An ocean research institute needs a free-falling deep-sea lander: an unmanned platform that sinks from a ship, watches one patch of seabed for a year and comes back when called. Its groups share ships, so a lander that misses its recovery slot loses a year of data. They want three a year, the first for next season.

It carries an upward-looking current profiler (150 mm body, 15 kg, four M8 threads on a 172 mm circle), a 66 mm CTD probe, two 50.8 mm probes, a 50.8 mm camera and lamp that look at the seabed, an attitude sensor and three location beacons. A seismometer must rest on the seabed by its own weight, free of the platform's vibration.

The crew handles it with one crane on a rolling deck. Whatever stays on the seabed is paid for again on every dive.

The maker is a marine equipment firm with machining, sheet and tube work, welding, plastics and composites, and suppliers for casting, forging, moulding, printing, coatings, electronics and pressure testing.

| Target | Limit |
|---|---|
| Depth | 6,000 m |
| Stay | 8,760 h |
| Air temperature on deck | -5 to 40 °C |
| Instrument supply | 14.4 V, 0.2 W mean |
| Size, slings laid down | 2.1 x 2.1 x 2.5 m |
| Launch mass | 1,100 kg |
| Travel, each way | 2 h at most |
| Platform touchdown | 1.2 m/s at most |
| Seismometer touchdown | after the platform, 0.8 m/s at most |
| Crane snatch | twice the weight |
| Deck roll | 20° |
| Recall | works after any single failure |
| Price without instruments | €250,000 |
| Left behind per dive | €2,000 |

# The design

**What depth, deck and crane ask**

At 6,000 m the sea presses with 1,030 x 9.81 x 6,000 = 61 MPa. Everything either bears that or floods. The mass budget is 885 kg at launch. Float shells, pads and fasteners may bring it to an estimated 946 kg, so I use that for the lift. Two slings leaning 28° each carry 946 x 9.81 / cos 28° = 10.5 kN in a snatch of twice the weight. I design for 10.9 kN.

**Down on steel, up without it**

Thrusters would need power for 12 km of travel and would have to start after a year in salt water. A dropped weight needs only half a turn of a small motor in a dry housing. The ballast is a 1,500 mm square of 235 x 31.75 mm steel strips, 298 kg in all. In water it weighs 298 x (1 - 1.03/7.85) = 259 kg. I estimate that this splits into 125 kg of sinking force and 134 kg of lift after the drop. Strips 265 mm wide would sink the lander with 151 kg at 0.99 m/s, too fast for the seismometer's landing; 125 kg gives 0.99 x √(125 / 151) = 0.90 m/s.

The ballast stays behind, so it is plasma-cut, welded, painted mild steel. Only the two thin rods and their rings, which hang it from the titanium hooks, are stainless. The open middle, 1,030 mm square, leaves the seabed to the seismometer. On a 20° roll even a centre of gravity at float height would move 1,770 x tan 20° = 644 mm, inside the feet's outer edges at 706 mm and the ballast's at 750 mm.

**Lift from glass and foam**

A bought 432 mm glass sphere weighs 17.2 kg and lifts about 26 kg. Foam of 0.58 g/cm³ lifts less for its own mass: the 210 kg that eight spheres lift would take about 270 kg of it, against 138 kg of glass. Spheres alone would need 13, and one row round the cage holds only eight, two 540 mm flanges between the posts on each side. So eight spheres sit high, at 1,770 mm, and a foam ring of about 0.28 m³ below them adds some 120 kg. If one sphere floods, its 404 mm inside takes in 36 kg of water, and the lander still rises.

**A cage that takes the snatch**

Four 38.1 mm posts stand on a 1,273 mm square, tied by three hoops, bay rails and a top grid. Grade 2 titanium costs more than steel, but it stays a year in sea water without paint. The tubes weigh about 75 kg. In steel of the same size they would cost another 56 kg of lift, over 40% of the 134 kg.

Most tubes have 2.5 mm walls. The bay rails, lug rails and lug uprights have 6.35 mm walls. That raises the section modulus from 1,559 to 2,735 mm³ at the same outside diameter, so copes and ties stay common. The posts have 4 mm walls. I estimate 221 MPa at most in the frame during the snatch, against a yield of 275 MPa. A load test must confirm it. All tubes flood through 6 mm holes.

**A seismometer that lands second**

Bolted to the frame, the sensor would record the frame. A lowering arm would add a drive that must work at depth. Instead the sensor, recorder and batteries sit in their own 330 mm glass sphere, in a plastic shell on four slack tethers. It weighs about 4 kg in water.

At 1 m/s the flow over its 0.265 m² flange pushes up with 136 N times its drag coefficient. On the way down, at 0.90 m/s and a coefficient of only 0.4, that is 136 x 0.9² x 0.4 = 44 N against 39 N, so it rides up against a limit net. When the frame stops, the shell leaves the net at the frame's 0.90 m/s and settles by itself. From the net to flat ground is 160 mm. The shell is flooded, so about 73 kg moves with it. With 39 N on that and no drag it would land at √(0.90² + 2 x 0.53 x 0.16) = 0.99 m/s. Drag slows it toward √(39 / 136) = 0.54 m/s at a coefficient of 1, but 160 mm is a short way for that. The tethers are 620 mm long over a span of 577 mm, so they stay slack some 40 mm off centre.

**Two ways to let go**

Radio does not pass through the sea, so the call is acoustic. The seismometer occupies the middle, so the ballast hangs from hooks on two opposite posts. One releaser per hook would need both to work. Instead one rope shuts both hooks and runs over a bar held at its ends by two releasers. If either lets go, the bar swings down and the rope slides off.

Each hook carries 1.46 kN in air at 36 mm from its pin. The rope acts at 67 mm, so it needs 0.79 kN. Two runs at 45° load the bar with 1.11 kN. The latch divides this again: with all of it on one releaser, the tail presses the release collar with 1,110 x 22/139 = 176 N.

The gearmotor gives 3 N m. Collar friction at 12 mm and 0.2 takes 0.42 N m, and the same side load on the spindle's two bushes about 0.55 N m. The sea pushes the 10 mm spindle inward with 4.8 kN, which a 51103 thrust bearing rated 21 kN static takes at under 0.2 N m. About 1.8 N m is left for the seals, to be tested under pressure. At the 7 mm seal groove, the motor's peak of 4 N m gives 59 MPa of shear. A tongue slides in the coupling, so no thrust reaches the gearbox. A magnet and two switches report open and shut.

**Dry rooms at 61 MPa**

The releaser tube is titanium, 139.7 mm outside and 94 mm at the seal seats. Hoop stress there is 2 x 61 x 69.85² / (69.85² - 47²) = 223 MPa, below 275. The cap screws' holes weaken the same ends; there the cap's spigot, 0.05 mm clear all round, backs the wall. The battery tank is wider and reaches 241 MPa at its seats, so it is 7075-T6 aluminium, hard anodised. It carries zinc anodes and hangs by bolts through acetal pillars, apart from the titanium frame. Every cap of these three housings has two O-rings, and each housing has a relief valve.

**A year of power, and its cables**

Primary lithium cells suit a cold seabed and a deck at -5 °C. The tank holds 14.4 V x 209 Ah = 3,010 Wh; 0.2 W for 8,760 h takes 1,752 Wh, or 58%. Each releaser listens at 0.4 mA and uses 3.5 of its 26 Ah. Seven moulded cables leave the tank, whose eighth connector is spare. Three are tied along the tubes, and all run clear of rope and tethers. Those of camera and lamp pass close to their brackets, whose cut edges would chafe them, so these edges are rounded to 1.5 mm. Instruments, beacons, motors, connectors and glass are bought.

**Making three a year**

Three landers need 54 float shell halves. An injection mould for a 540 mm part would never pay, so HDPE sheet is formed over plugs. The limit net is made the same way. The frame's posts are sawn, its other straight tubes sawn and coped, its hoops rolled and its plates laser-cut; these are TIG-welded together. Caps, spindles and housings are turned. Clamps are milled from acetal, which needs no mould. Foam is cast oversize in a knock-down form and routed, in four segments that pass between the posts.

**Building it and getting back in**

The frame is welded first. Foam slides in from the sides, the tested releasers are lowered in and pinned, and the tank is lifted in from below and bolted from above. Instruments and cables follow, then the closed floats from outside, the bar, the net and the seismometer. Last the frame stands on its ballast, and hooks and rope are set. Holes through each hook and its cheeks take the crew's 10 mm locking pin until the lander hangs outboard. For service the floats come off singly, the releasers lift out once the bar is off, and the tank comes out downward after the seismometer and the net.

**Check against the brief**

- Depth: to be tested; every housing needs a pressure test.
- Instrument supply: met, 14.4 V, with 58% of the tank's battery used in a year.
- Stay: to be tested; the tank's and releasers' batteries last, as do the seismometer's two, at 0.03 x 8,760 = 263 of 420 Ah, but a year's corrosion and the beacons' own cells need a trial.
- Deck temperature: to be tested.
- Size: met with the slings tied down, 1,902 x 1,902 mm over the float bosses and 2,267 mm to the hangers, or 2,267 + 96 = 2,363 mm with a bunched sling across them. The model draws the slings arched, up to about 2,530 mm, which is over the limit.
- Launch mass: met, 885 kg budgeted, 946 kg by the heavier estimate.
- Travel and platform touchdown: to be tested; estimates are 0.90 m/s down and 0.93 m/s up, 1.9 and 1.8 h.
- Seismometer touchdown: to be tested, and likely to exceed 0.8 m/s; it leaves the net at 0.90 m/s and has only 160 mm in which to slow down. A still lighter ballast has little room, since the way down already takes 6,000 / 0.9 = 6,670 s, or 1.9 of the 2 h. The flange must grow before the drawings are released, and a drop test of the shell in water, begun at 0.9 m/s, must then end at 0.8 m/s or less. A disc of the present flange's area drags along about 8/3 x 1,030 x 0.29³ = 67 kg of the water outside, so 140 kg has to slow down. Even at a flat plate's drag coefficient of about 1.1 the square of its settling speed is 39 / (136 x 1.1) = 0.26, and after 160 mm a share of e^(-2 x 136 x 1.1 x 0.16 / 140) = 0.71 of the excess is left, so it lands at √(0.26 + 0.71 x (0.9² - 0.26)) = 0.81 m/s.
- Crane snatch: to be tested.
- Deck roll: met against tipping at a steady 20°; the lander must be lashed against sliding, and the lashings' load in a moving roll has to be worked out.
- Recall after one failure: missed. Either releaser may fail, but both hooks must open, and one jammed hook keeps the ballast. Loose pins and acetal bushes reduce that risk. Before the drawings are released each ballast rod needs a second way to let go, in line with its hook, which the crew can lock on deck and either releaser can fire, through a lead that pulls apart as the lander rises. It has to be proved over a year in sea water, and adds wiring to the releasers and cost to each dive.
- Price and cost per dive: not costed; a priced parts list that includes the second releases has to settle both. Plain steel ballast, bought spheres and the lack of injection moulds serve them.
- First lander for next season: not shown. The second release's year in sea water may alone overrun it, so a schedule with suppliers' lead times must go to the institute.
- Instruments: met; all have their places, the profiler looks up from four M8 screws on a 172 mm circle, and camera and lamp dip 40° toward the seismometer, and can be set to 55° for the bare seabed beside it.

One hazard stays open. In the crane the seismometer hangs 181 mm below the ballast, so it meets the deck first, cushioned only by the felt pad inside its shell. It needs straps that hold it up until the lander hangs outboard, and the institute must say whether its crew can refit them at recovery. The model has neither these straps, nor the second release on each ballast rod, nor a flange larger than 0.265 m².

design.py (build123d, millimetres) builds the pieces and their assembly, and ends with product, the parts list, where each made piece names the folder of its shop programs. Its other words: bodies: what moves as one, the first standing still; joins: how the copies of a body hold; joints: a tree, each at 0 in the pose drawn; stops: copies that meet at the end of a range; loops: pins that close a linkage; cables: drawn only; order: each copy with the way it comes from, and how far; show: about six seconds of the product at work; yearly: how many are made in a year; spec: the ratings, loads, sizes and flows of such a product; drives: what moves each axis; balances: it walks, flies, swims or balances. Part 1 of 4:

FILE: design.py
"""6000 m double decelerating lander: a titanium cage with glass floats and a foam ring, that stands on a steel ballast until either of two acoustic releasers lets it go."""

import functools
import math

from build123d import *


UP = (Align.CENTER, Align.CENTER, Align.MIN)
DOWN = (Align.CENTER, Align.CENTER, Align.MAX)
CUT = Mode.SUBTRACT


def sin(angle):
    return math.sin(math.radians(angle))


def cos(angle):
    return math.cos(math.radians(angle))


def polar(radius, angle):
    return radius * cos(angle), radius * sin(angle)


def circle_of(radius, count, first=0):
    return [polar(radius, first + 360 * k / count) for k in range(count)]


def swung(point, angle):
    """A point of a lever after it has dropped by that angle about its pin."""
    return point[0] * cos(angle) + point[1] * sin(angle), point[1] * cos(angle) - point[0] * sin(angle)


# Stock
POST_D, HOOP_D, RAIL_D = 38.1, 34.925, 31.75
WALL, POST_WALL = 2.5, 4  # of the frame's tubes, and of the posts
LUG_WALL = 6.35  # of the lug rails, lug uprights and bay rails, which carry the crane's lift to the posts
POST_SAW, HOOP_SAW, RAIL_SAW = 38.5, 35.5, 32  # hole saws that cope onto each tube
VENT_D = 6  # every tube floods
DECK_T, THIN, PLATE, THICK = 3.42, 4.76, 6.35, 9.53
M8, M8_HOLE, M8_NUT, M6_HOLE, WASHER_T = 8, 9, 6.8, 6.6, 2

# Ballast
BALLAST, STRIP_W, BALLAST_T = 1500, 235, 31.75  # the strips' width sets the sinking speed, 0.9 m/s
ASCENT = 600  # of the way up from the ballast
ROD_D, ROD_HOLE, ROD_SUNK = 15.875, 16, 25
WELD_SINK = 7  # rods and guide pins are plug-welded from below, in countersinks, so that no bead lies under a foot
GUIDE_D, GUIDE_FIT, GUIDE_L, GUIDE_SUNK, GUIDE_IN = 15.875, 14, 85, 28, 45  # pins that locate two feet
GUIDE_HOLE, GUIDE_SLOT = 18, 6  # slotted along the diagonal, for the scatter of two weldments
RING_R, RING_D, RING_SAW, SADDLE_EAR = 38, 12.7, 13, 3  # welded round rings, on the rods and on the bar

# Frame
HOOP_R = 900
HALF = HOOP_R * cos(45)  # the posts stand on the hoops
LOW_Z, DECK_Z, BAY_Z, TOP_Z, POST_TOP = 290, 790, 1490, 2050, 2070
FOOT_D = 140
POST_Z = BALLAST_T + PLATE
GRID_X, GRID_Y, GRID_OUTER_Y, BAY_CROSS_X = 230, 135, 325, 420
EAR, POST_EAR = 5, 9  # a coped end stops so far short of the axis that it meets
ARC_EAR = 0.4  # the same for a hoop, in degrees
BRACE_TOP, BRACE_FOOT = 762, 17.5  # height at the post; degrees from the middle of a side
KNEE_Z, KNEE_ANGLE, KNEE_W = 100, 8.5, 36
UPRIGHT_TOP = 492
TAB_R, TAB_RISE, EYE_HOLE = 12, 16, 8.5
LUG_R, LUG_Z = 110, 2080
LUG_LOAD, SLING_LEAN = 10900, 28  # newtons along each sling, which leans inward, when the crane snatches twice the lander's weight
DECK_IN, DECK_RISE = 630, 10  # in four quarters
DECK_TOP = DECK_Z + DECK_RISE + DECK_T
BAY_TOP = BAY_Z + RAIL_D / 2 + THIN
BAY_PLATE, BAY_PLATE_X = (300, 290), 390
SHELF, SHELF_Y = (880, 130), 405
HANGER_W, HANGER_PIN_Z, HANGER_HOLE = 57, 2235, 21

# Floats: shells for 432 mm (17 inch) glass spheres
FLOAT_X, FLOAT_Z = 272, (BAY_Z + TOP_Z) / 2
GLASS_D, GLASS_WALL = 432, 14
SHELL_T, SHELL_HOLE = 4, 11  # each corner's middle hole leaves room for the scatter of the welded seat
FLOOD_D, FLOOD_IN, FLOOD_FIRST = 10, 29, 67.5  # four holes inside each boss's rim let the sea in
FLANGE, FLANGE_FLAT = 540, 310
BOLT_CORNER, BOLT_PITCH = 200, 58
BAND_R, BAND_H, DOME_Z, DOME_R = 252, 30, 18, 227
RIBS, RIB_R, RIB_TOP, RIB_ARC, RIB_FLANK, SHELL_EDGE = 8, 246, 48, 65, 30, 8
STEP_R, STEP_W, STEP_ARC, STEP_AT, STEP_EDGE = 248, 110, 38, 112.5, 6  # two opposite ribs are wide up to a step
SHELL_DRAFT, BOSS_EDGE = 3, 14
OUTER_BOSS = (290, 132, 20)  # height, radius, depth of its dish
INNER_BOSS = (262, 118, 12)  # lower, so that two floats clear in each corner
PAD, PAD_W, PAD_SQUEEZE = 100, 40, 0.11  # felt pads, thicker than their room by this share
PAD_BITE = 2  # they are drawn free: so far into the shell, and the rest into the glass
STRAP_W, STRAP_PILOT = 30, 18  # a closed float hangs by its own nuts in the straps' pilot holes until it is bolted
STRAP_OUT = HALF + RAIL_D / 2
FLOAT_OUT = STRAP_OUT + THIN + SHELL_T

# Foam ring
FOAM_OUT, FOAM_IN, FOAM_H, FOAM_EDGE, FOAM_CORNER, FOAM_SEAM = 800, 650, 408, 5, 6, 4  # four segments that pass between the posts, with their seams behind the posts
FOAM_GRADE = "epoxy syntactic foam of glass microspheres, 0.58 g/cm3, rated 7000 m, crush 90 MPa, each block proved at 76 MPa"
FOAM_GRAMS = 41300  # the charge for one blank
STUD_R, STUD_STEP, STUD_D, STUD_HOLE, FOAM_HOLE, STUD_L = 720, 30, 16, 18, 22, 470
STUDS = [polar(STUD_R, k * STUD_STEP) for k in (-1, 0, 1)]

# Hooks; their sizes run from the pin, toward the middle of the lander and up
HOOK_IN, HOOK_Z, HOOK_ARM, HOOK_SWING = 74, 590, 36, 65
HOOK_RING_Z = 545
HOOK_EYE, HOOK_EYE_R = (112, 17), 14
HOOK_HEEL = 30
SAFETY_AT, SAFETY_HOLE = (-12, 55), 11  # the crew's 10 mm pin locks hook to cheeks on deck, and is drawn by its lanyard once the lander hangs outboard
RING_BED = math.sqrt((RING_R - RING_D / 2) ** 2 - (THICK / 2) ** 2)  # a jaw's edges bear so far above a ring's centre
PIN_D, PIN_L, PIN_HOLE = 12, 25, 12.03  # ISO 7379 shoulder screw
FORK_GAP = PIN_L - 2 * PLATE
BUSH_D, BUSH_TIGHT, BUSH_BORE, BUSH_L = 16, 0.09, 12.3, 11.7
RING_SLOT = 17
STOP_D, STOP_HOLE = 12.7, 12.9
HOOK_STOP = swung((30, -HOOK_HEEL - STOP_D / 2), HOOK_SWING)

RELEASER_Y = (GRID_Y + GRID_OUTER_Y) / 2
CASE_D, CASE_BORE, CASE_SEAT, CASE_L, CASE_Z = 139.7, 88.9, 94, 480, 1540  # the wall yields at 1.5 times 61 MPa; the seats clean up a raw bore that runs out by 2
CAP_D, CAP_T, CAP_SCREWS = 152.4, 20, circle_of(58, 4, 45)
SPIGOT_L, SEAT_L, SEAL_CORD, SEAL_GROOVE, SEAL_DEPTH, SEALS_AT = 26, 30, 3.5, 4.7, 3, (9, 18)
SPIGOT_PLAY, ANODISED_PLAY = 0.1, 0.2  # hard anodising on spigot and seat takes up 0.1
CAP_SCREW_L, CAP_TAP = 45, 21  # a cap that is eased off vents past both seals while its screws still hold
CASE_TOP = CASE_Z + CASE_L
CASE_FLOOR, CASE_ROOF = CASE_Z + SPIGOT_L, CASE_TOP - SPIGOT_L
END_RING_BORE = 96
GUARD_R, GUARD_HUB_R, GUARD_BEND, GUARD_ROD, GUARD_HOOP, GUARD_HOOP_Z = 66, 20, 20, 9.525, 6.35, 2112
HUB_D, HUB_TOP = 60, 2200
GUARD_Z = CASE_TOP + CAP_T + PLATE
GUARD_SLANT = (GUARD_R - GUARD_HUB_R - 2 * GUARD_BEND * (1 - cos(45))) / sin(45)
GUARD_NECK = 10
GUARD_LEG = HUB_TOP - THICK - GUARD_Z - GUARD_NECK - (2 * GUARD_BEND + GUARD_SLANT) * sin(45)
SPACER_D, SPACER_L, SPACER_NOSE, SPACER_HEAD = 44.45, 86, 32, 55  # welded to the eye, the pair goes between the hangers with 2 to spare
STEADY_BORE, STEADY_W, STEADY_T, STEADY_LEAD, STEADY_BOLTS = CAP_D + 2, 200, 20, 3, [(x, 127) for x in (-45, 45)]  # a collar on the shelf keeps the lower cap from swinging
HEAD_THREAD, HEAD_CORE, HEAD_STEM, VALVE_AT = 16, 14.5, 18, polar(37, 22.5)
VALVE_THREAD, VALVE_PITCH, VALVE_STEM = 8, 1, 10  # a relief valve on each housing with cells in it
LANTERN_D, LANTERN_H, LANTERN_BORE, LANTERN_SCREWS = 60, 47, 19, circle_of(24, 4, 45)
PILOT_L, PILOT_PLAY = 2, 0.06  # the thrust housing is centred in the cap, and the motor plate in the housing
LANTERN_Z = CASE_FLOOR - PILOT_L
SPINDLE_D, SPINDLE_PLAY, SPINDLE_FLOAT, SEAL_LEAD = 10, 0.08, 0.3, 0.5  # the journals run free when their bushes have closed, from the press fit and from the sea's pressure
GLIDE_D, GLIDE_L, GLIDE_FLANGE, GLIDE_SEAT = 12, 10, (18, 1), 9.5  # flanged plain bearings 10 x 12 x 10, ISO 3547, at both ends of the cap's bore
SPINDLE_OUT, SPINDLE_FLANGE, SPINDLE_NECK = 62.3, (24, 4), 16.8
LAND_D, LAND_FROM, LAND_TO = 9.8, 10, 37  # between the bushes the spindle stands clear of the cap
SPINDLE_SEALS, SPINDLE_ROOT, SPINDLE_GROOVE, SPINDLE_CORD, BACKUP_T = (16, 23), 7, 3.8, 1.8, 1.4
SPINDLE_Z = LANTERN_Z + GLIDE_FLANGE[1] + SPINDLE_FLOAT
THRUST, THRUST_WASHER, THRUST_PITCH, THRUST_BALL = (17, 30, 9), 3.2, 11.75, 4.76  # thrust ball bearing 51103
WASHER_SEAT = THRUST[0] + 0.03  # tight in the bearing's shaft washer
LANTERN_SEAT = SPINDLE_Z + SPINDLE_FLANGE[1] + THRUST[2] - LANTERN_Z
LANTERN_RECESS = (36, 25)
MOTOR_D, MOTOR_SHAFT, MOTOR_SHAFT_L, MOTOR_FLAT, MOTOR_BOSS, MOTOR_SCREWS, MOTOR_PLATE_T = 36, 8, 20, 3, 22, circle_of(14, 4, 45), 5
MOTOR_Z = LANTERN_Z + LANTERN_H + MOTOR_PLATE_T
JAW_D, JAW_L, JAW_SLOT, TONGUE_W, TONGUE_H, END_GAP = 19.05, 23, 7, 6.92, 8, 1.5  # the spindle's tongue slides in the hub's slot, so that no thrust reaches the gearmotor
JAW_Z = MOTOR_Z - MOTOR_SHAFT_L - TONGUE_H  # the slot's floor is flush with the shaft's end
SET_SCREW_AT, SET_SCREW_L = 16, 6
# A magnet in the spindle's tongue faces one Hall switch when the collar is shut and the other when it is open, whichever way round the hub sits
MAGNET_D, MAGNET_HOLE, MAGNET_FLOOR, MAGNET_POINT = 3, 3.1, 5.2, 0.93
SWITCH_Z, SWITCH_FLAT, SWITCH_FLAT_FROM = 26.5, 26.5, 17  # on the thrust housing
SWITCH_THREAD, SWITCH_PITCH, SWITCH_L, SWITCH_HEAD = 5, 0.5, 16, (7, 3)
COLLAR_D, COLLAR_L, COLLAR_CUP, COLLAR_DEEP, COLLAR_GAP, COLLAR_CLEAR = 40, 27, 24, 12, 20, 1.3
COLLAR_PIN, COLLAR_PIN_D, COLLAR_PIN_L, COLLAR_PIN_OFF = 7.5, 3, 36, 0.8  # off the axis, so that the collar is pinned one way round only
COLLAR_TOP = CASE_Z - CAP_T - GLIDE_FLANGE[1] - COLLAR_CLEAR
LATCH_X, LATCH_Z, LATCH_TAIL, LATCH_SWING, NOSE_EDGE, NOSE_FROM = -22, 1352, 148.5, 65, 3, 112
LATCH_NOSE = round(math.sqrt((COLLAR_CUP / 2 - NOSE_EDGE) ** 2 - (THICK / 2 - NOSE_EDGE) ** 2) + NOSE_EDGE - LATCH_X, 1)
LATCH_EDGE = ((13, 20), (LATCH_NOSE, 136))  # the tail's front edge, which lands on the stop
LATCH_LEAN = math.degrees(math.atan2(LATCH_EDGE[1][0] - LATCH_EDGE[0][0], LATCH_EDGE[1][1] - LATCH_EDGE[0][1]))
LATCH_STOP = swung(tuple(a + b for a, b in zip(LATCH_EDGE[0], swung((PIN_D / 2, 40), LATCH_LEAN))), LATCH_SWING)
FORK_ANODE_D, FORK_ANODE_L, FORK_ANODE_STUD, FORK_ANODE_AT = 50, 40, 6, (0, 50)  # guards the stainless pins, screws and bar
SLEEVE_D, SLEEVE_BORE, MOTOR_BAY, CELLS_L, CUSHION = 85, 78, 186, 190, 7
SLEEVE_BAND, SLEEVE_PLAY, SLEEVE_LEAD = 3, 0.6, (4, 7)  # a band centres a board's sleeve in the seal seat, and a cone leads the board in
PACK_BAND, SPONGE_PLAY = 25, 0.5
BOARD_BAY = CASE_ROOF - CASE_FLOOR - MOTOR_BAY - CELLS_L - CUSHION
BOARD_T, STANDOFF_L, SHORT_STANDOFF_L, STANDOFF_STUD, STANDOFF_HOLE, BOARD_HOLE = 1.6, 20, 10, 6, 8, 3.2
RELEASE_BOARD_D, RELEASE_BOARD_WAY, RELEASE_BOARD_SCREWS = 76, 12, circle_of(32, 4, 45)
BATTERY_PLUG, MOTOR_PLUG, HEAD_PLUG, SWITCH_PLUG = (-29, 0), (0, -28), (31.5, 2), (0, 12)  # sockets on the release board
MOTOR_L, MOTOR_PLUG_H = 110.5, 4.5
CELLS_WAY, CELLS_WAY_R, CELLS_WAYS = 8, 29, (-40, 50)  # the leads of motor and switches are laid into open grooves between the cells
BAR_Z, BAR_D, BAR_NECK, BAR_BARREL, BAR_SWING = 1300, 31.75, 19, 310, 80
BAR_END = RELEASER_Y - RING_R - SADDLE_EAR

# Battery tank
TANK_D, TANK_BORE, TANK_SEAT, TANK_L = 190.5, 127, 134, 480
TANK_LID_D, TANK_BASE_D, TANK_CAP_T = 203.2, 254, 25
TANK_SCREWS, TANK_FEET, TANK_WELL = circle_of(81, 6), circle_of(115, 4, 45), 206
INSULATOR_T, SLEEVE_HOLE, SLEEVE_FLANGE = 10, 11, 1.5  # plastics part the aluminium tank from the titanium frame
PILLAR_D, PILLAR_L, TANK_BOLT_L = 22, 100, 140  # it hangs through its plate, by its base
ANODE_AT, ANODE_STUD, ANODE_TAP = polar(79, 210), 10, 12  # lid, tube and base each have their own, since the anodising parts them
ANODE_Z, ANODE_FLAT, ANODE_FLAT_L = 50, TANK_D / 2 - 2, 40
TANK_Z = BAY_TOP - THIN - INSULATOR_T - PILLAR_L
TANK_TOP = TANK_Z + TANK_L
PORTS, PORT_THREAD, PORT_PITCH, PORT_STEM = circle_of(45, 8, 22.5), 11.11, 1.27, 12  # 7/16-20 UNF bulkhead connectors
SOCKET_H, PLUG_H = 12, 62
TANK_SLEEVE_D, TANK_SLEEVE_BORE, PACK_L = 122, 114, 320
TANK_BAY = TANK_L - 2 * SPIGOT_L - PACK_L - CUSHION
LOGGER_D, LOGGER_WAY, LOGGER_SCREWS, LOGGER_PLUG = 112, 24, circle_of(50, 4), (-22, 0)

# Instruments and their clamps
CLAMP_T, CLAMP_WALL, CLAMP_GAP = 20, 8, 1
USBL_D, USBL_OFF, USBL_TOP, USBL_CLAMPS = 80, 94, 2200, (1770, 2000)
BEACON_D, BEACON_OFF, BEACON_TOP, BEACON_CLAMPS = 40, 62, 2135, (1590, 1970)
FLASHER_TOP, FLASHER_CLAMPS = 2110, (1945, 2005)
CTD_D, CTD_OFF, CTD_Z, CTD_L, CTD_CLAMPS = 66, 72, 815, 485, (1060, 1240)
PROBE_D, SADDLE_H, SADDLE_CAP_H, SADDLE_BOLT = 50.8, 45, 35, 35
SADDLES_X = (-90, 90)
CAMERA_R, CAMERA_DROP, CAMERA_APART = 690, 110, 10  # camera and lamp hang under the deck, so many degrees each side of the left stay
CAMERA_DIP, CAMERA_TILT = 40, 15  # they look down at the seismometer and the seabed, and can be set so far each way
BRACKET_TIE, BRACKET_WEB, TIE_SLOT = (-35, 70), 9, (7, 5)
BRACKET_EDGE = 1.5  # rounded, since the cables pass close by
SEAM = 0.8  # the vee where an instrument's cap meets its tube
ATTITUDE_Y, ATTITUDE_BOLTS = 55, [(x, y) for x in (-42, 42) for y in (-38, 38)]
PROFILER_D, PROFILER_L, PROFILER_FLANGE, PROFILER_SCREWS = 150, 400, 23, circle_of(86, 4, 45)
BEAM_D, BEAM_AT, BEAM_LEAN = 46, (50, 0, 28), 20  # its four beams leave along the diagonals, between the hangers

OBS_Z, OBS_RISE = 330, 120
OBS_FALL = OBS_Z - OUTER_BOSS[0]  # to the plane of the seabed
OBS_GLASS_D, OBS_GLASS_WALL, TAPE_T = 330, 12, 1.5
OBS_ROOM = OBS_GLASS_D / 2 - OBS_GLASS_WALL
CRADLE_D, CRADLE_BORE, FOOT_PAD = 203.2, 187, 140
SEAT_D, SEAT_TOP, SEAT_SCREWS = 165.1, -116, circle_of(66, 4, 45)
SENSOR_D, SENSOR_H, RECORDER_H = 112, 150, 32
OBS_CELLS_IN, OBS_CELLS_OUT, OBS_CELLS_H, OBS_CELLS_ARC = 73, 133, 132, 172  # twelve DD cells stand in two staggered rows
TRAY_Z, TRAY_T, TRAY_D, TRAY_SCREWS = -76, 10, 266, circle_of(66, 4)
BUFFER_BORE, BUFFER_CORD, BUFFER_SEAT, RETAINER_BORE = 255, 7, 6, 220  # soft O-rings hold the stack between the glass halves: squeezed 10% on deck, 26% at most at 6000 m
CELL_SCREWS = [polar(121, a) for a in (-47, 60)]
# A short lead starts, times and reads the recorder with the sphere shut; for the dive its free end is parked on the shell
LEAD_AT, LEAD_SLOPE, PARK_SLOPE, LEAD_HOLE, STEM_HOLE, GLASS_STEM = -45, 52, 70, 32, 11.5, 20
GLASS_FLAT, SOCKET_NUT = OBS_GLASS_D / 2 - 0.6, (16, 6)

NET_R, NET_T, NET_ANGLE, NET_RIM, NET_BOLT_R, NET_HOLE, NET_RINGS, NET_PITCH = 830, 6, 33.5, 490, 476, 56, 6, 70
STAY_W, STAY_TOE, STAY_FOOT, STAY_HEAD, STAY_BEND, STAY_SLOPE = 25, 12, 20, 36, 12, 50  # bent cold, at the radius of ASTM B265 for grade 2 plate
BOSS_CREST = OUTER_BOSS[1] - BOSS_EDGE * (1 - sin(SHELL_DRAFT)) / cos(SHELL_DRAFT)  # where the boss's rim meets the net
NET_CENTRE = OBS_Z + OBS_RISE + OUTER_BOSS[0] - BOSS_EDGE - math.sqrt((NET_R - BOSS_EDGE) ** 2 - BOSS_CREST ** 2) + 0.05
NET_SINK = NET_R * cos(NET_ANGLE)  # of the dome's centre under its rim
NET_Z = NET_CENTRE + NET_SINK
NET_SECTOR = [polar(ring * NET_PITCH, 60 * k / ring) for ring in range(1, NET_RINGS + 1) for k in range(ring)]  # a sixth of its holes
STAY_RISE = DECK_Z + DECK_RISE - THIN - NET_Z - NET_T

# Rigging
TAB_DIP = 20  # the hoop's eyes, for lashing on deck, point inward and a little down
TETHER_BUCKLE, ROPE_BUCKLE, BUCKLE_JAW, BUCKLE_W, BUCKLE_EYE, BUCKLE_WIRE = 260, 200, 11, 23, 13, 8
CHAIN_D, CHAIN_PITCH, CHAIN_W, CHAIN_LINKS = 6, 42, 24, 4
SHACKLE_L, SHACKLE_D, SHACKLE_JAW = 36, 7, 8
SHACKLE_BEND = (SHACKLE_JAW + SHACKLE_D + 1) / 2
# Two plates clamp each corner of the seismometer's flange; flooded and snatched at 2 g it pulls 1 kN on each tether, and 10 MPa on the plastic at the plain shanks
TETHER_PLATE, TETHER_PLATE_R, TETHER_BOLT_L, TETHER_SHANK = (34, 140), BOLT_CORNER / cos(45), 30, 12
SHACKLE_R, SHACKLE_Z = TETHER_PLATE_R + TETHER_PLATE[0] / 2 - TAB_R, OBS_Z + SHELL_T + THIN + TAB_RISE
# Four like tethers stay slack if the seismometer lands up to 41 off centre, or on ground up to 181 under the ballast's sole; in a lift they carry it there, at a slope of 21 degrees
TETHER_Z, TETHER_L = 360, 620  # from the bolt in the upright's eye to the shackle's bolt
TETHER_R = HOOP_R - POST_D / 2 - TAB_RISE
BUCKLE_REACH = TETHER_BUCKLE + BUCKLE_EYE
CHAIN_START, CHAIN_END = SHACKLE_L + SHACKLE_BEND - SHACKLE_D / 2 - 0.03, CHAIN_LINKS * CHAIN_PITCH + CHAIN_D / 2 - 0.06
LINE_L, LINE_KNOT = TETHER_L - BUCKLE_REACH - CHAIN_START - CHAIN_END, 14
ROPE_D = 6
CABLE_D, CABLE_PITCH, TIE_W, TIE_T = 8, 9, 4.8, 1.3
CABLE_DROP = (RAIL_D + CABLE_D) / 2 + 0.5  # under the axis of its tube
BUNDLE_TIES, TUBE_TIES, RAIL_TIES = (1560, 1830), (-80, 200, 560), (272, 470)  # up the left upright, along the back bay tube and along the right bay rail
SLING_SEAT = (22, 50)  # degrees up each lug
LEFT_SLING = [(-600, -100, 2135), (-535, -90, 2240), (-420, -70, 2360), (-265, -50, 2440), (-140, -40, 2375), (-40, -30, 2275), (5, -30, 2205)]
RIGHT_SLING = [(604, -62, 2150), (580, -35, 2250), (542, -10, 2372), (450, 0, 2465), (330, 10, 2487), (225, 20, 2432), (140, 20, 2340), (75, 20, 2262)]
SLING_TAIL = [(572, -25, 2268), (505, 35, 2205), (422, 60, 2142), (311, 60, 2124), (192, 60, 2142)]
SLING_BIGHT = [(385, 6, 2484), (300, 22, 2502), (225, 38, 2508), (172, 42, 2478), (185, 26, 2400)]


# ---------------------------------------------------------------- frame tubes

X, Y, Z, MINUS_X, MINUS_Y = (1, 0, 0), (0, 1, 0), (0, 0, 1), (-1, 0, 0), (0, -1, 0)


def vents(*places, along=Z):
    return [((x, 0, 0), along, VENT_D) for x in places]


def cross_tube(span):
    """A tube between two rails that far apart: diameter, ends, and the saw cuts and holes (point, direction, diameter)."""
    return RAIL_D, EAR - span / 2, span / 2 - EAR, [((s * span / 2, 0, 0), Y, RAIL_SAW) for s in (-1, 1)] + vents(60 - span / 2, span / 2 - 60)


def rail(hoop):
    cuts = [((s * HALF, 0, 0), Z, POST_SAW) for s in (-1, 1)] + vents(60 - HALF, HALF - 60)
    cuts += [((s * (HALF - 14), 14, 0), Z, 10) for s in (-1, 1)]  # clears the next rail
    if hoop:
        lean = 43.5  # the hoop's direction beside the post
        cuts += [((s * HOOP_R * sin(lean), HALF - HOOP_R * cos(lean), 0), (cos(lean), s * sin(lean), 0), HOOP_SAW) for s in (-1, 1)]
    return RAIL_D, POST_EAR - HALF, HALF - POST_EAR, cuts


def brace_plane(hand):
    """From the front right (1) or front left (-1) post down to the lower hoop, and the brace's length."""
    top, foot = Vector(hand * HALF, -HALF, BRACE_TOP), Vector(hand * HOOP_R * sin(BRACE_FOOT), -HOOP_R * cos(BRACE_FOOT), LOW_Z)
    return Plane(top, x_dir=foot - top, z_dir=(foot - top).cross(Vector(Z))), (foot - top).length


def brace(hand):
    plane, length = brace_plane(hand)
    local = lambda v: tuple(Vector(v).dot(a) for a in (plane.x_dir, plane.y_dir, plane.z_dir))
    hoop = (cos(BRACE_FOOT + 1), hand * sin(BRACE_FOOT + 1), 0)
    return HOOP_D, 0, length, [((0, 0, 0), local(Z), POST_SAW), ((length, 0, 0), local(hoop), HOOP_SAW)] + vents(90, length - 90, along=Y)


TUBES = {
    "post": (POST_D, 0, POST_TOP - POST_Z, vents(20)),
    "top_rail": rail(hoop=False),
    "lug_rail": rail(hoop=False),
    "bay_rail": rail(hoop=True),
    "long_tube": cross_tube(2 * HALF),
    "middle_tube": cross_tube(2 * GRID_X),
    "side_tube": cross_tube(HALF - GRID_X),
    "bay_tube": cross_tube(HALF - GRID_Y),
    "bay_upright": cross_tube(TOP_Z - BAY_Z),
    "lug_upright": cross_tube(TOP_Z - BAY_Z),
    "right_brace": brace(1),
    "left_brace": brace(-1),
    "net_upright": (POST_D, 8, UPRIGHT_TOP - LOW_Z, [((0, 0, 0), Y, HOOP_SAW)] + vents(40, UPRIGHT_TOP - LOW_Z - 20)),
}
ARC_CUTS = [((*polar(HOOP_R, a), 0), Z, POST_SAW) for a in (0, 90)] + [((*polar(HOOP_R, a), 0), Z, VENT_D) for a in (4, 86)]
LUG_CUTS = [((s * LUG_R, 0, 0), X, RAIL_SAW) for s in (-1, 1)]
SAW_REACH = 140


def tube_wall(name):
    return {"post": POST_WALL, "lug_rail": LUG_WALL, "lug_upright": LUG_WALL, "bay_rail": LUG_WALL}.get(name, WALL)


def coped_tube(name):
    diameter, start, end, cuts = TUBES[name]
    with BuildPart() as tube:
        with BuildSketch(Plane.YZ.offset(start)):
            Circle(diameter / 2)
            Circle(diameter / 2 - tube_wall(name), mode=CUT)
        extrude(amount=end - start)
        for at, along, size in cuts:
            with Locations(Plane(at, z_dir=along)):
                Cylinder(size / 2, SAW_REACH, mode=CUT)
    return tube.part


def make_post():
    return coped_tube("post")


def make_top_rail():
    return coped_tube("top_rail")


def make_lug_rail():
    return coped_tube("lug_rail")


def make_bay_rail():
    return coped_tube("bay_rail")


def make_long_tube():
    return coped_tube("long_tube")


def make_middle_tube():
    return coped_tube("middle_tube")


def make_side_tube():
    return coped_tube("side_tube")


def make_bay_tube():
    return coped_tube("bay_tube")


def make_bay_upright():
    return coped_tube("bay_upright")


def make_lug_upright():
    return coped_tube("lug_upright")


def make_right_brace():
    return coped_tube("right_brace")


def make_left_brace():
    return coped_tube("left_brace")


def make_net_upright():
    return coped_tube("net_upright")


def make_hoop_arc():
    with BuildPart() as arc:
        with BuildSketch(Plane.XZ.rotated((0, 0, ARC_EAR))):
            with Locations((HOOP_R, 0)):
                Circle(HOOP_D / 2)
                Circle(HOOP_D / 2 - WALL, mode=CUT)
        revolve(axis=Axis.Z, revolution_arc=90 - 2 * ARC_EAR)
        for at, _, size in ARC_CUTS:
            with Locations(at):
                Cylinder(size / 2, SAW_REACH, mode=CUT)
    return arc.part


def make_lifting_lug():
    """Solid bar, since its sling also bends it inward."""
    rise = LUG_Z - TOP_Z
    with BuildPart() as lug:
        with BuildLine(Plane.XZ):
            Line((LUG_R, EAR), (LUG_R, rise))
            CenterArc((0, rise), LUG_R, 0, 180)
            Line((-LUG_R, rise), (-LUG_R, EAR))
        with BuildSketch(Plane.XY.offset(EAR)):
            with Locations((LUG_R, 0)):
                Circle(RAIL_D / 2)
        sweep()
        for at, along, size in LUG_CUTS:
            with Locations(Plane(at, z_dir=along)):
                Cylinder(size / 2, SAW_REACH, mode=CUT)
    return lug.part


# ---------------------------------------------------------------- frame plates

def holes(places, diameter):
    """Round holes, as a sketch to cut from a plate's outline."""
    with BuildSketch() as sketch:
        with Locations(*places):
            Circle(diameter / 2)
    return sketch.sketch


def make_foot():
    with BuildPart() as foot:
        with BuildSketch():
            Circle(FOOT_D / 2)
            with Locations((-GUIDE_IN, 0)):
                SlotCenterToCenter(GUIDE_SLOT, GUIDE_HOLE, mode=CUT)  # loose on the ballast's pin, so that it can't jam
        extrude(amount=PLATE)
    return foot.part


def make_deck():
    rim = HOOP_R - math.sqrt((HOOP_D / 2) ** 2 - DECK_RISE ** 2) - 0.1
    with BuildPart() as deck:
        with BuildSketch():
            Circle(rim)
            Circle(DECK_IN, mode=CUT)
            Polygon((0, 0), (HOOP_R, -HOOP_R), (HOOP_R, HOOP_R), align=None, mode=Mode.INTERSECT)
            add(holes([polar(HOOP_R, a) for a in (-45, 45)], POST_SAW), mode=CUT)
            add(holes(STUDS, STUD_HOLE), mode=CUT)
        extrude(amount=DECK_T)
    return deck.part


def make_knee():
    """Sizes from the post's axis and the hoop's underside."""
    reach, drop = 2 * HOOP_R * sin(KNEE_ANGLE / 2), LOW_Z - HOOP_D / 2 - KNEE_Z
    slope = math.degrees(math.atan2(drop, reach - POST_D / 2))
    across, high = KNEE_W / sin(slope), KNEE_W / cos(slope)
    with BuildPart() as knee:
        with BuildSketch():
            Polygon((POST_D / 2, -drop), (reach, 0), (reach - across, 0), (POST_D / 2, high - drop), align=None)
        extrude(amount=PLATE)
    return knee.part


MIDDLE, OUTER = (0,), (-1, 1)  # a corner's middle bolt holds the float on the frame; the outer two close its shell


def corner_bolts(angle, steps):
    """Bolts on one corner of a float's flange."""
    return [swung((BOLT_CORNER + k * BOLT_PITCH * cos(45), BOLT_CORNER - k * BOLT_PITCH * cos(45)), angle) for k in steps]


def strap(end):
    """One diagonal of a float's seat, from a rail to an upright or post; sizes from the float's centre."""
    top, edges = TOP_Z - FLOAT_Z + 8, [2 * BOLT_CORNER + s * STRAP_W * cos(45) for s in (-1, 1)]
    with BuildPart() as piece:
        with BuildSketch():
            Polygon((edges[0] - top, top), (end, edges[0] - end), (end, edges[1] - end), (edges[1] - top, top), align=None)
            add(holes(corner_bolts(0, MIDDLE), M8_HOLE), mode=CUT)
            add(holes(corner_bolts(0, OUTER), STRAP_PILOT), mode=CUT)
        extrude(amount=THIN)
    return piece.part


def make_short_strap():
    return strap(FLOAT_X - 1)


def make_long_strap():
    return strap(HALF - FLOAT_X - 10.7)  # butts on the post


def make_upright_cap():
    with BuildPart() as cap:
        with BuildSketch():
            Circle(POST_D / 2)
            add(holes([(0, 10)], VENT_D), mode=CUT)  # lets the air out
        extrude(amount=THIN)
    return cap.part


def eye_plate(width, rise, hole, thickness):
    """A round-ended plate that stands on its square end; the hole is at the origin."""
    with BuildPart() as plate:
        with BuildSketch():
            Circle(width / 2)
            Rectangle(width, rise, align=(Align.CENTER, Align.MAX))
            Circle(hole / 2, mode=CUT)
        extrude(amount=thickness)
    return plate.part


def make_eye_tab():
    return eye_plate(2 * TAB_R, TAB_RISE, EYE_HOLE, PLATE)


def make_hanger():
    rise = HANGER_PIN_Z - TOP_Z - RAIL_D / 2
    with BuildPart() as hanger:
        with BuildSketch() as outline:
            with Locations((0, -rise)):
                Rectangle(HANGER_W, rise + 32, align=(Align.CENTER, Align.MIN))
            fillet(outline.vertices().group_by(Axis.Y)[-1], 8)
            Circle(HANGER_HOLE / 2, mode=CUT)
        extrude(amount=PLATE)
    return hanger.part


def drilled_plate(size, bolts, window=0, hole=M8_HOLE):
    with BuildPart() as plate:
        with BuildSketch():
            RectangleRounded(*size, 10)
            add(holes(bolts, hole), mode=CUT)
            if window:
                Circle(window / 2, mode=CUT)
        extrude(amount=THIN)
    return plate.part


def make_top_plate():
    return drilled_plate((2 * GRID_X - RAIL_SAW, 2 * GRID_Y - RAIL_SAW), PROFILER_SCREWS, PROFILER_D + 2)


def make_battery_plate():
    return drilled_plate(BAY_PLATE, TANK_FEET, TANK_WELL, SLEEVE_HOLE)


def make_sensor_plate():
    return drilled_plate(BAY_PLATE, [(x, y + ATTITUDE_Y) for x, y in ATTITUDE_BOLTS])


def make_instrument_shelf():
    return drilled_plate(SHELF, [(x, s * SADDLE_BOLT) for x in SADDLES_X for s in (-1, 1)] + [(x, RELEASER_Y + y - SHELF_Y) for x, y in STEADY_BOLTS])


# ---------------------------------------------------------------- ballast and hooks

STRIP_HOLES = [(polar(HOOP_R - HOOK_IN - HOOK_ARM, 45), ROD_HOLE), (polar(HOOP_R - GUIDE_IN, -45), GUIDE_FIT)]


def make_ballast_long_strip():
    """The right-hand strip; sizes from the ballast's centre."""
    with BuildPart() as strip:
        with BuildSketch():
            with Locations(((BALLAST - STRIP_W) / 2, 0)):
                Rectangle(STRIP_W, BALLAST)
        extrude(amount=BALLAST_T)
        for at, size in STRIP_HOLES:
            with Locations(at):
                Cylinder(size / 2, BALLAST_T, align=UP, mode=CUT)
                Cone(size / 2 + WELD_SINK, size / 2, WELD_SINK, align=UP, mode=CUT)
    return strip.part


def make_ballast_short_strip():
    with BuildPart() as strip:
        Box(BALLAST - 2 * STRIP_W, STRIP_W, BALLAST_T, align=UP)
    return strip.part


ROD_L = HOOK_RING_Z - RING_R - BALLAST_T + ROD_SUNK  # up to the axis of the ring's wire


def make_ballast_rod():
    with BuildPart() as rod:
        Cylinder(ROD_D / 2, ROD_L - SADDLE_EAR, align=UP)
        with Locations((0, 0, ROD_L)):
            Cylinder(RING_SAW / 2, SAW_REACH, rotation=(90, 0, 0), mode=CUT)  # saddle for the ring
    return rod.part


def revolved(profile):
    """A round piece from its half section, (radius, z)."""
    with BuildPart() as piece:
        with BuildSketch(Plane.XZ):
            Polygon(*profile, align=None)
        revolve(axis=Axis.Z)
    return piece.part


GUIDE_PROFILE = [(0, 0), (GUIDE_FIT / 2 - 0.5, 0), (GUIDE_FIT / 2 - 0.05, 1.5), (GUIDE_FIT / 2 - 0.05, GUIDE_SUNK), (GUIDE_D / 2, GUIDE_SUNK),
                 (GUIDE_D / 2, GUIDE_L - 15), (4, GUIDE_L), (0, GUIDE_L)]  # 0.1 of play; its shoulder sets its height


def make_guide_pin():
    return revolved(GUIDE_PROFILE)


def make_ring():
    with BuildPart() as ring:
        Torus(RING_R, RING_D / 2)
    return ring.part


def make_hook_cheek():
    back = math.sqrt((POST_D / 2) ** 2 - (FORK_GAP / 2) ** 2) - HOOK_IN + 0.1
    with BuildPart() as cheek:
        with BuildSketch() as outline:
            Polygon((back, -58), (56, -58), (76, -38), (76, 68), (26, 68), (26, 125), (back, 125), align=None)
            fillet(outline.vertices().filter_by(lambda v: v.X > 0), 5)
            with Locations((HOOK_ARM, -45)):
                SlotCenterToCenter(80, RING_SLOT, rotation=90, mode=CUT)
            Circle(PIN_HOLE / 2, mode=CUT)
            add(holes([HOOK_STOP], STOP_HOLE), mode=CUT)
            add(holes([SAFETY_AT], SAFETY_HOLE), mode=CUT)
        extrude(amount=PLATE)
    return cheek.part


def make_stop_pin():
    return round_bar(STOP_D, PIN_L)


def make_hook():
    """The jaw lies under the ballast's ring; the arm arches over the ring to the rope's eye."""
    jaw, (x, y), r = HOOK_RING_Z + RING_BED - HOOK_Z, HOOK_EYE, HOOK_EYE_R
    with BuildPart() as hook:
        with BuildSketch() as outline:
            Polygon((25, jaw), (25, 8), (1, 34), (15, 53), (x - r * sin(30), y - r * cos(30)), (x + r * sin(30), y + r * cos(30)),
                    (20, 98), (-40, 62), (-26, -8), (-4, -HOOK_HEEL), (44, -HOOK_HEEL), (49, jaw), align=None)
            fillet(outline.vertices().filter_by(lambda v: v.X < 0 or v.Y > 60), 20)
            fillet(outline.vertices().filter_by(lambda v: 0 < v.X < 20 and 20 < v.Y < 60), 11.5)  # the throat bears the most
            fillet(outline.vertices().filter_by(lambda v: 20 < v.X < 60 and v.Y < 10), 4)
            with Locations(HOOK_EYE):
                Circle(r)
                Circle(EYE_HOLE / 2, mode=CUT)
            Circle(BUSH_D / 2, mode=CUT)
            add(holes([SAFETY_AT], SAFETY_HOLE), mode=CUT)
        extrude(amount=THICK)
    return hook.part


BUSH_PROFILE = [(BUSH_BORE / 2 + 0.4, 0), (BUSH_D / 2 - 0.4, 0), ((BUSH_D + BUSH_TIGHT) / 2, 0.5), ((BUSH_D + BUSH_TIGHT) / 2, BUSH_L - 0.5), (BUSH_D / 2 - 0.4, BUSH_L),
                (BUSH_BORE / 2 + 0.4, BUSH_L), (BUSH_BORE / 2, BUSH_L - 0.4), (BUSH_BORE / 2, 0.4)]  # shut in by the cheeks; its ends keep the lever off them


def make_pivot_bush():
    return revolved(BUSH_PROFILE)


# ---------------------------------------------------------------- floats and foam

def dish_radius(boss):
    _, radius, dish = boss
    return ((radius - 20) ** 2 + dish ** 2) / (2 * dish)


def rib_section(radius, width, inset):
    crest, flank = radius - inset, math.tan(math.radians(RIB_FLANK))
    half, root = width / 2 + inset * (flank - 1 / cos(RIB_FLANK)), DOME_R - 32
    return (root, -half - (crest - root) * flank), (crest, -half), (crest, half), (root, half + (crest - root) * flank)


@functools.cache
def shell_skin(boss, inset):
    """The body inside a shell's outer skin, or so far inside it: band, dome, boss and ribs."""
    height, radius, dish = boss
    lean = math.tan(math.radians(SHELL_DRAFT))
    with BuildPart() as skin:
        with BuildSketch(Plane.XZ) as section:
            band, top, rim = BAND_R - inset, height - inset, radius - inset
            Polygon((0, 0), (band, 0), (band - (BAND_H - inset) * lean, BAND_H - inset), (rim + (top - BAND_H) * lean, BAND_H - inset), (rim, top), (0, top), align=None)
            fillet(section.vertices().filter_by(lambda v: v.X > DOME_R and v.Y > 1), SHELL_EDGE - inset)
            fillet(section.vertices().filter_by(lambda v: v.X > 1 and v.Y > top - 1), BOSS_EDGE - inset)
            with BuildSketch(mode=Mode.ADD):
                with Locations((0, DOME_Z)):
                    Circle(DOME_R - inset)
                with Locations((0, DOME_Z)):
                    Rectangle(BAND_R, DOME_R - 15, align=Align.MIN, mode=Mode.INTERSECT)
            with Locations((0, height - dish + dish_radius(boss))):
                Circle(dish_radius(boss) + inset, mode=CUT)
        revolve(axis=Axis.Z)
    axis = Axis((0, 0, DOME_Z), MINUS_Y)
    with BuildPart() as rib:
        with BuildSketch(Plane.XY.offset(DOME_Z)) as section:
            Polygon(*rib_section(RIB_R, RIB_TOP, inset), align=None)
            fillet(section.vertices().group_by(Axis.X)[-1], SHELL_EDGE - inset)
        revolve(axis=axis, revolution_arc=RIB_ARC)
    with BuildPart() as step:
        with BuildSketch(Plane.XY.offset(DOME_Z)) as section:
            Circle(STEP_R - inset)
            Polygon(*rib_section(BAND_R, STEP_W, inset), align=None, mode=Mode.INTERSECT)
            fillet(section.vertices().filter_by(lambda v: v.X > DOME_R and abs(v.Y) > 1), SHELL_EDGE - inset)
        revolve(axis=axis, revolution_arc=RIB_ARC)
        end = Plane((0, 0, DOME_Z), z_dir=(sin(STEP_ARC), 0, -cos(STEP_ARC))).offset(inset)
        split(bisect_by=end)
        fillet(step.faces().sort_by(Axis(end.origin, end.z_dir))[0].edges().sort_by(Axis.X)[1:], STEP_EDGE - inset)
    with BuildPart() as body:
        add(skin.part)
        with PolarLocations(0, RIBS, 180 / RIBS):
            add(rib.part)
        with PolarLocations(0, 2, STEP_AT):
            add(step.part)
    return body.part


FLANGE_CORNERS = [swung(p, 90 * k) for k in range(4) for p in ((FLANGE_FLAT / 2, FLANGE / 2), (FLANGE / 2, FLANGE_FLAT / 2))]
SEAT_BOLTS, CLOSING_BOLTS = ([p for k in range(4) for p in corner_bolts(90 * k, steps)] for steps in (MIDDLE, OUTER))


def flood_holes(boss):
    """The place and the inward normal of each hole in a boss's dish."""
    height, radius, dish = boss
    centre, r = Vector(0, 0, height - dish + dish_radius(boss)), dish_radius(boss)
    normals = [Vector(x, y, -math.sqrt(r * r - x * x - y * y)) / r for x, y in circle_of(radius - FLOOD_IN, 4, FLOOD_FIRST)]
    return [(centre + normal * r, normal) for normal in normals]


@functools.cache
def shell(boss):
    with BuildPart() as half:
        with BuildSketch():
            Polygon(*FLANGE_CORNERS[::-1], align=None)
            add(holes(SEAT_BOLTS, SHELL_HOLE), mode=CUT)
            add(holes(CLOSING_BOLTS, M6_HOLE), mode=CUT)
        extrude(amount=SHELL_T)
        add(shell_skin(boss, 0))
        add(shell_skin(boss, SHELL_T), mode=CUT)
        with Locations(*[Plane(at, z_dir=normal) for at, normal in flood_holes(boss)]):
            Cylinder(FLOOD_D / 2, 3 * SHELL_T, mode=CUT)
    return half.part


def make_outer_shell():
    return shell(OUTER_BOSS)


def make_inner_shell():
    return shell(INNER_BOSS)


LEAD_WAY, PARK_WAY = Rot(0, LEAD_SLOPE, 0), Pos(0, 0, DOME_Z) * Rot(0, PARK_SLOPE, 0)  # z points out, from the centre of the glass and of the dome
OBS_SHELL_HOLES = [(LEAD_WAY * Pos(0, 0, DOME_R + DOME_Z * cos(LEAD_SLOPE)), LEAD_HOLE), (PARK_WAY * Pos(0, 0, DOME_R), STEM_HOLE)]


def make_obs_shell():
    """An outer shell with holes for the seismometer's lead and its parking socket."""
    outer = shell(OUTER_BOSS)
    with BuildPart() as half:
        add(outer)
        for place, size in OBS_SHELL_HOLES:
            with Locations(place):
                Cylinder(size / 2, 5 * SHELL_T, mode=CUT)
    return half.part


def make_glass_float():
    with BuildPart() as sphere:
        Sphere(GLASS_D / 2)
        Sphere(GLASS_D / 2 - GLASS_WALL, mode=CUT)
    return sphere.part


def end_pad(boss, glass, size=PAD):
    """Squeezed between a sphere of that diameter and a boss's dish."""
    height, _, dish = boss
    squeeze = PAD_SQUEEZE * (height - dish - SHELL_T - glass / 2)
    with BuildPart() as pad:
        with Locations((0, 0, height)):
            Box(size, size, height - glass / 2 + 40, align=DOWN)
        Sphere(glass / 2 - squeeze + PAD_BITE, rotation=(90, 0, 0), mode=CUT)
        with Locations((0, 0, height - dish + dish_radius(boss))):
            Sphere(dish_radius(boss) + SHELL_T - PAD_BITE, rotation=(90, 0, 0), mode=CUT)
    return pad.part


def make_thick_pad():
    return end_pad(OUTER_BOSS, GLASS_D)


def make_thin_pad():
    return end_pad(INNER_BOSS, GLASS_D)

def side_pad(glass):
    """Squeezed between a sphere of that diameter and the band of its shell."""
    band = BAND_R - SHELL_T
    with BuildPart() as pad:
        Cylinder(band + PAD_BITE, PAD_W)
        with Locations((0, BAND_R)):
            Box(PAD, BAND_R, PAD_W, mode=Mode.INTERSECT)
        Sphere(glass / 2 - PAD_SQUEEZE * (band - glass / 2) + PAD_BITE, mode=CUT)
    return pad.part


def make_side_pad():
    return side_pad(GLASS_D)


def foam_block(inside, outside, height, seam):
    """A quarter of a ring."""
    with BuildPart() as block:
        with BuildSketch(Plane.XZ.rotated((0, 0, -50))):
            with Locations((inside, 0)):
                Rectangle(outside - inside, height, align=Align.MIN)
        revolve(axis=Axis.Z, revolution_arc=100)
        with Locations(Rot(0, 0, -45) * Pos(seam / 2, seam / 2)):
            Box(2 * outside, 2 * outside, 3 * height, align=(Align.MIN, Align.MIN, Align.CENTER), mode=Mode.INTERSECT)
    return block.part


def make_foam_segment():
    """Cast oversize, and cut to these sizes after the cure."""
    with BuildPart() as foam:
        add(foam_block(FOAM_IN, FOAM_OUT, FOAM_H, FOAM_SEAM))
        fillet(foam.edges().filter_by(Axis.Z), FOAM_CORNER)
        fillet(foam.edges().group_by(Axis.Z)[-1], FOAM_EDGE)
        with Locations(*STUDS):
            Cylinder(FOAM_HOLE / 2, FOAM_H, align=UP, mode=CUT)
    return foam.part


# ---------------------------------------------------------------- pressure housings

def case_profile(outside, bore, seat, length):
    """A thick tube with a seal seat and its lead-in at each end."""
    end = [(bore / 2, SEAT_L + seat - bore), (seat / 2, SEAT_L), (seat / 2, 2.5), (seat / 2 + 0.9, 0), (outside / 2 - 1, 0), (outside / 2, 1)]
    return end + [(r, length - z) for r, z in end[::-1]]


def pressure_tube(outside, bore, seat, length, screws):
    with BuildPart() as tube:
        add(revolved(case_profile(outside, bore, seat, length)))
        with Locations(*[(x, y, z) for x, y in screws for z in (0, length)]):
            Cylinder(4, 2 * (CAP_TAP + 4), mode=CUT)  # M8
    return tube.part


def make_releaser_tube():
    return pressure_tube(CASE_D, CASE_BORE, CASE_SEAT, CASE_L, CAP_SCREWS)


def make_tank_tube():
    with BuildPart() as tube:
        add(pressure_tube(TANK_D, TANK_BORE, TANK_SEAT, TANK_L, TANK_SCREWS))
        with Locations(Plane((ANODE_FLAT, 0, ANODE_Z), x_dir=Y, z_dir=X)):
            Box(TANK_D, ANODE_FLAT_L, 10, align=UP, mode=CUT)
            Cylinder(3, ANODE_TAP + 2, align=DOWN, mode=CUT)  # M6, blind
    return tube.part


def cap_profile(flange, thickness, seat, play):
    """The flange stands on z = 0, the spigot points down."""
    spigot = (seat - play) / 2
    return [(0, -SPIGOT_L), (spigot - 1, -SPIGOT_L), (spigot, 1 - SPIGOT_L), (spigot, 0), (flange / 2 - 1, 0), (flange / 2, 1), (flange / 2, thickness - 1), (flange / 2 - 1, thickness), (0, thickness)]


def end_cap(flange, thickness, seat, play, screws):
    with BuildPart() as cap:
        add(revolved(cap_profile(flange, thickness, seat, play)))
        with BuildSketch(Plane.XZ):
            with Locations(*[(seat / 2, -z) for z in SEALS_AT]):
                Rectangle(2 * SEAL_DEPTH, SEAL_GROOVE)
        revolve(axis=Axis.Z, mode=CUT)
        with Locations(*screws):
            Cylinder(M8_HOLE / 2, thickness, align=UP, mode=CUT)
    return cap.part


VALVE_TAP, HEAD_TAP, PORT_TAP, STANDOFF_TAP, LANTERN_TAP = 12, 21, 15, 8, 12  # depths of thread


def port(at, thread, core, depth, top):
    """A hole through a cap, tapped from outside."""
    return Pos(*at, 0) * revolved([(0, -SPIGOT_L), (core / 2, -SPIGOT_L), (core / 2, top - depth), (thread / 2, top - depth), (thread / 2, top), (0, top)])


def make_upper_cap():
    with BuildPart() as cap:
        add(end_cap(CAP_D, CAP_T, CASE_SEAT, SPIGOT_PLAY, CAP_SCREWS))
        add([port((0, 0), HEAD_THREAD, HEAD_CORE, HEAD_TAP, CAP_T), port(VALVE_AT, VALVE_THREAD, VALVE_THREAD - VALVE_PITCH, VALVE_TAP, CAP_T)], mode=CUT)
        with Locations(*[(*p, -SPIGOT_L) for p in RELEASE_BOARD_SCREWS]):
            Cylinder(1.5, STANDOFF_TAP + 2, align=UP, mode=CUT)  # M3
    return cap.part


def glide_seat(face, way):
    """From a face of the lower cap inward: lead-in, bush seat, and the lead-in of the seals' bore."""
    r, seat = SPINDLE_D / 2, GLIDE_D / 2
    return [(x, face + way * z) for x, z in ((seat + SEAL_LEAD, 0), (seat, SEAL_LEAD), (seat, GLIDE_SEAT), (r + SEAL_LEAD / 2, GLIDE_SEAT), (r, GLIDE_SEAT + SEAL_LEAD))]


CAP_WELL = PILOT_L - SPIGOT_L
CAP_RECESS = [(LANTERN_D / 2 + 0.3, -SPIGOT_L), (LANTERN_D / 2, 0.3 - SPIGOT_L), (LANTERN_D / 2, CAP_WELL)]


def make_lower_cap():
    with BuildPart() as cap:
        add(end_cap(CAP_D, CAP_T, CASE_SEAT, SPIGOT_PLAY, CAP_SCREWS))
        add(revolved([(0, -SPIGOT_L), *CAP_RECESS, *glide_seat(CAP_WELL, 1), *glide_seat(CAP_T, -1)[::-1], (0, CAP_T)]), mode=CUT)
        with Locations(*[(*p, CAP_WELL) for p in LANTERN_SCREWS]):
            Cylinder(2.5, LANTERN_TAP + 3, align=UP, mode=CUT)  # M5
    return cap.part


def make_tank_lid():
    with BuildPart() as lid:
        add(end_cap(TANK_LID_D, TANK_CAP_T, TANK_SEAT, ANODISED_PLAY, TANK_SCREWS))
        add([port(p, PORT_THREAD, 9.9, PORT_TAP, TANK_CAP_T) for p in PORTS] + [port((0, 0), VALVE_THREAD, VALVE_THREAD - VALVE_PITCH, VALVE_TAP, TANK_CAP_T)], mode=CUT)
        with Locations(*[(*p, -SPIGOT_L) for p in LOGGER_SCREWS]):
            Cylinder(1.5, STANDOFF_TAP + 2, align=UP, mode=CUT)  # M3
        with Locations((*ANODE_AT, TANK_CAP_T)):
            Cylinder(3, ANODE_TAP + 2, align=DOWN, mode=CUT)  # M6, blind and outside the seals
    return lid.part


def make_tank_base():
    with BuildPart() as base:
        add(end_cap(TANK_BASE_D, TANK_CAP_T, TANK_SEAT, ANODISED_PLAY, TANK_SCREWS))
        with Locations(*TANK_FEET):
            Cylinder(4, TANK_CAP_T, align=UP, mode=CUT)  # M8
        with Locations((*ANODE_AT, TANK_CAP_T)):
            Cylinder(3, ANODE_TAP + 2, align=DOWN, mode=CUT)  # M6, blind and outside the seals
    return base.part


def make_tank_insulator():
    """Centres the tube in the plate's opening, and takes its sideways load."""
    with BuildPart() as ring:
        with BuildSketch():
            Circle(TANK_BASE_D / 2)
            Rectangle(TANK_BASE_D, 2 * GRID_Y - RAIL_D - 6, mode=Mode.INTERSECT)  # between the long tubes
            Circle(TANK_D / 2 + 1, mode=CUT)
            add(holes(TANK_FEET, M8_HOLE), mode=CUT)
        extrude(amount=INSULATOR_T)
    return ring.part


def plain_tube(outside, bore, length):
    with BuildPart() as tube:
        with BuildSketch():
            Circle(outside / 2)
            Circle(bore / 2, mode=CUT)
        extrude(amount=length)
    return tube.part


def make_motor_sleeve():
    return plain_tube(SLEEVE_D, SLEEVE_BORE, MOTOR_BAY)


def sleeve_profile(outside, bore, seat, length):
    """Up the outside to the centring band, and down the lead-in and the bore."""
    band, (flare, deep) = (seat - SLEEVE_PLAY) / 2, SLEEVE_LEAD
    return [(outside / 2, 0), (outside / 2, length - SLEEVE_BAND - band + outside / 2), (band, length - SLEEVE_BAND), (band, length),
            (bore / 2 + flare, length), (bore / 2, length - deep), (bore / 2, 0)]


BOARD_SLEEVE_PROFILE = sleeve_profile(SLEEVE_D, SLEEVE_BORE, CASE_SEAT, BOARD_BAY)
TANK_SLEEVE_PROFILE = sleeve_profile(TANK_SLEEVE_D, TANK_SLEEVE_BORE, TANK_SEAT, TANK_BAY)


def make_board_sleeve():
    return revolved(BOARD_SLEEVE_PROFILE)


def make_tank_sleeve():
    return revolved(TANK_SLEEVE_PROFILE)


def make_tank_pillar():
    return plain_tube(PILLAR_D, M8_HOLE, PILLAR_L)


SQUEEZE = 3  # of a sponge cushion under its battery's sleeve; it takes up the scatter of pack and sleeves


def make_releaser_cushion():
    return plain_tube(CASE_BORE - SPONGE_PLAY, 64, CUSHION + SQUEEZE)


def make_tank_cushion():
    return plain_tube(TANK_BORE - SPONGE_PLAY, 100, CUSHION + SQUEEZE)


def round_board(diameter, way, screws):
    with BuildPart() as board:
        with BuildSketch():
            Circle(diameter / 2)
            add(holes(screws, BOARD_HOLE), mode=CUT)
            Circle(way / 2, mode=CUT)  # wires pass here
        extrude(amount=BOARD_T)
    return board.part


def make_release_board():
    return round_board(RELEASE_BOARD_D, RELEASE_BOARD_WAY, RELEASE_BOARD_SCREWS)


def make_logger_board():
    return round_board(LOGGER_D, LOGGER_WAY, LOGGER_SCREWS)


# ---------------------------------------------------------------- release mechanism

def make_end_ring():
    with BuildPart() as ring:
        with BuildSketch():
            Circle(CAP_D / 2)
            Circle(END_RING_BORE / 2, mode=CUT)
            add(holes(CAP_SCREWS, M8_HOLE), mode=CUT)
        extrude(amount=PLATE)
    return ring.part


def make_guard_rod():
    corner = GUARD_BEND * math.tan(math.radians(22.5))
    with BuildPart() as rod:
        with BuildLine(Plane.XZ):
            knee, step = GUARD_LEG + corner, GUARD_R - GUARD_HUB_R
            FilletPolyline((0, 0), (0, knee), (-step, knee + step), (-step, knee + step + corner + GUARD_NECK), radius=GUARD_BEND)
        with BuildSketch():
            Circle(GUARD_ROD / 2)
        sweep()
    return rod.part


GUARD_HOOP_R = GUARD_R + (GUARD_ROD + GUARD_HOOP) / 2


def make_guard_hoop():
    with BuildPart() as hoop:
        Torus(GUARD_HOOP_R, GUARD_HOOP / 2)
    return hoop.part


def make_guard_hub():
    with BuildPart() as hub:
        Cylinder(HUB_D / 2, THICK, align=UP)
    return hub.part


def make_releaser_eye():
    return eye_plate(48, HANGER_PIN_Z - HUB_TOP, HANGER_HOLE, THICK)


SPACER_PROFILE = [(HANGER_HOLE / 2, 0), (SPACER_D / 2 - 1, 0), (SPACER_D / 2, 1), (SPACER_D / 2, SPACER_HEAD - 2), (SPACER_NOSE / 2, SPACER_HEAD + 2),
                  (SPACER_NOSE / 2, SPACER_L - 1), (SPACER_NOSE / 2 - 1, SPACER_L), (HANGER_HOLE / 2, SPACER_L)]


def make_hanger_spacer():
    return revolved(SPACER_PROFILE)


def make_releaser_steady():
    half, (x, y) = STEADY_W / 2, STEADY_BOLTS[1]
    side = [(0.4 * half, -half), (half, -0.4 * half), (half, 0.6 * half), (x + 15, y + 14)]
    with BuildPart() as steady:
        with BuildSketch():
            Polygon(*side, *[(-a, b) for a, b in side[::-1]], align=None)
            Circle(STEADY_BORE / 2, mode=CUT)
        extrude(amount=STEADY_T)
        chamfer(steady.edges().filter_by(GeomType.CIRCLE).sort_by(Axis.Z)[-1], STEADY_LEAD)
        with Locations(*STEADY_BOLTS):
            Cylinder(M8 / 2, STEADY_T, align=UP, mode=CUT)
    return steady.part


SPINDLE_R = (SPINDLE_D - SPINDLE_PLAY) / 2
SPINDLE_TOP = JAW_Z + TONGUE_H - END_GAP - SPINDLE_Z
SPINDLE_STEM = [(SPINDLE_R - 0.8, -SPINDLE_OUT), (SPINDLE_R, 0.8 - SPINDLE_OUT), (SPINDLE_R, 0), (SPINDLE_FLANGE[0] / 2, 0)]
SPINDLE_LAND = [(SPINDLE_R, -LAND_TO), (LAND_D / 2, 0.5 - LAND_TO), (LAND_D / 2, -LAND_FROM - 0.5), (SPINDLE_R, -LAND_FROM)]
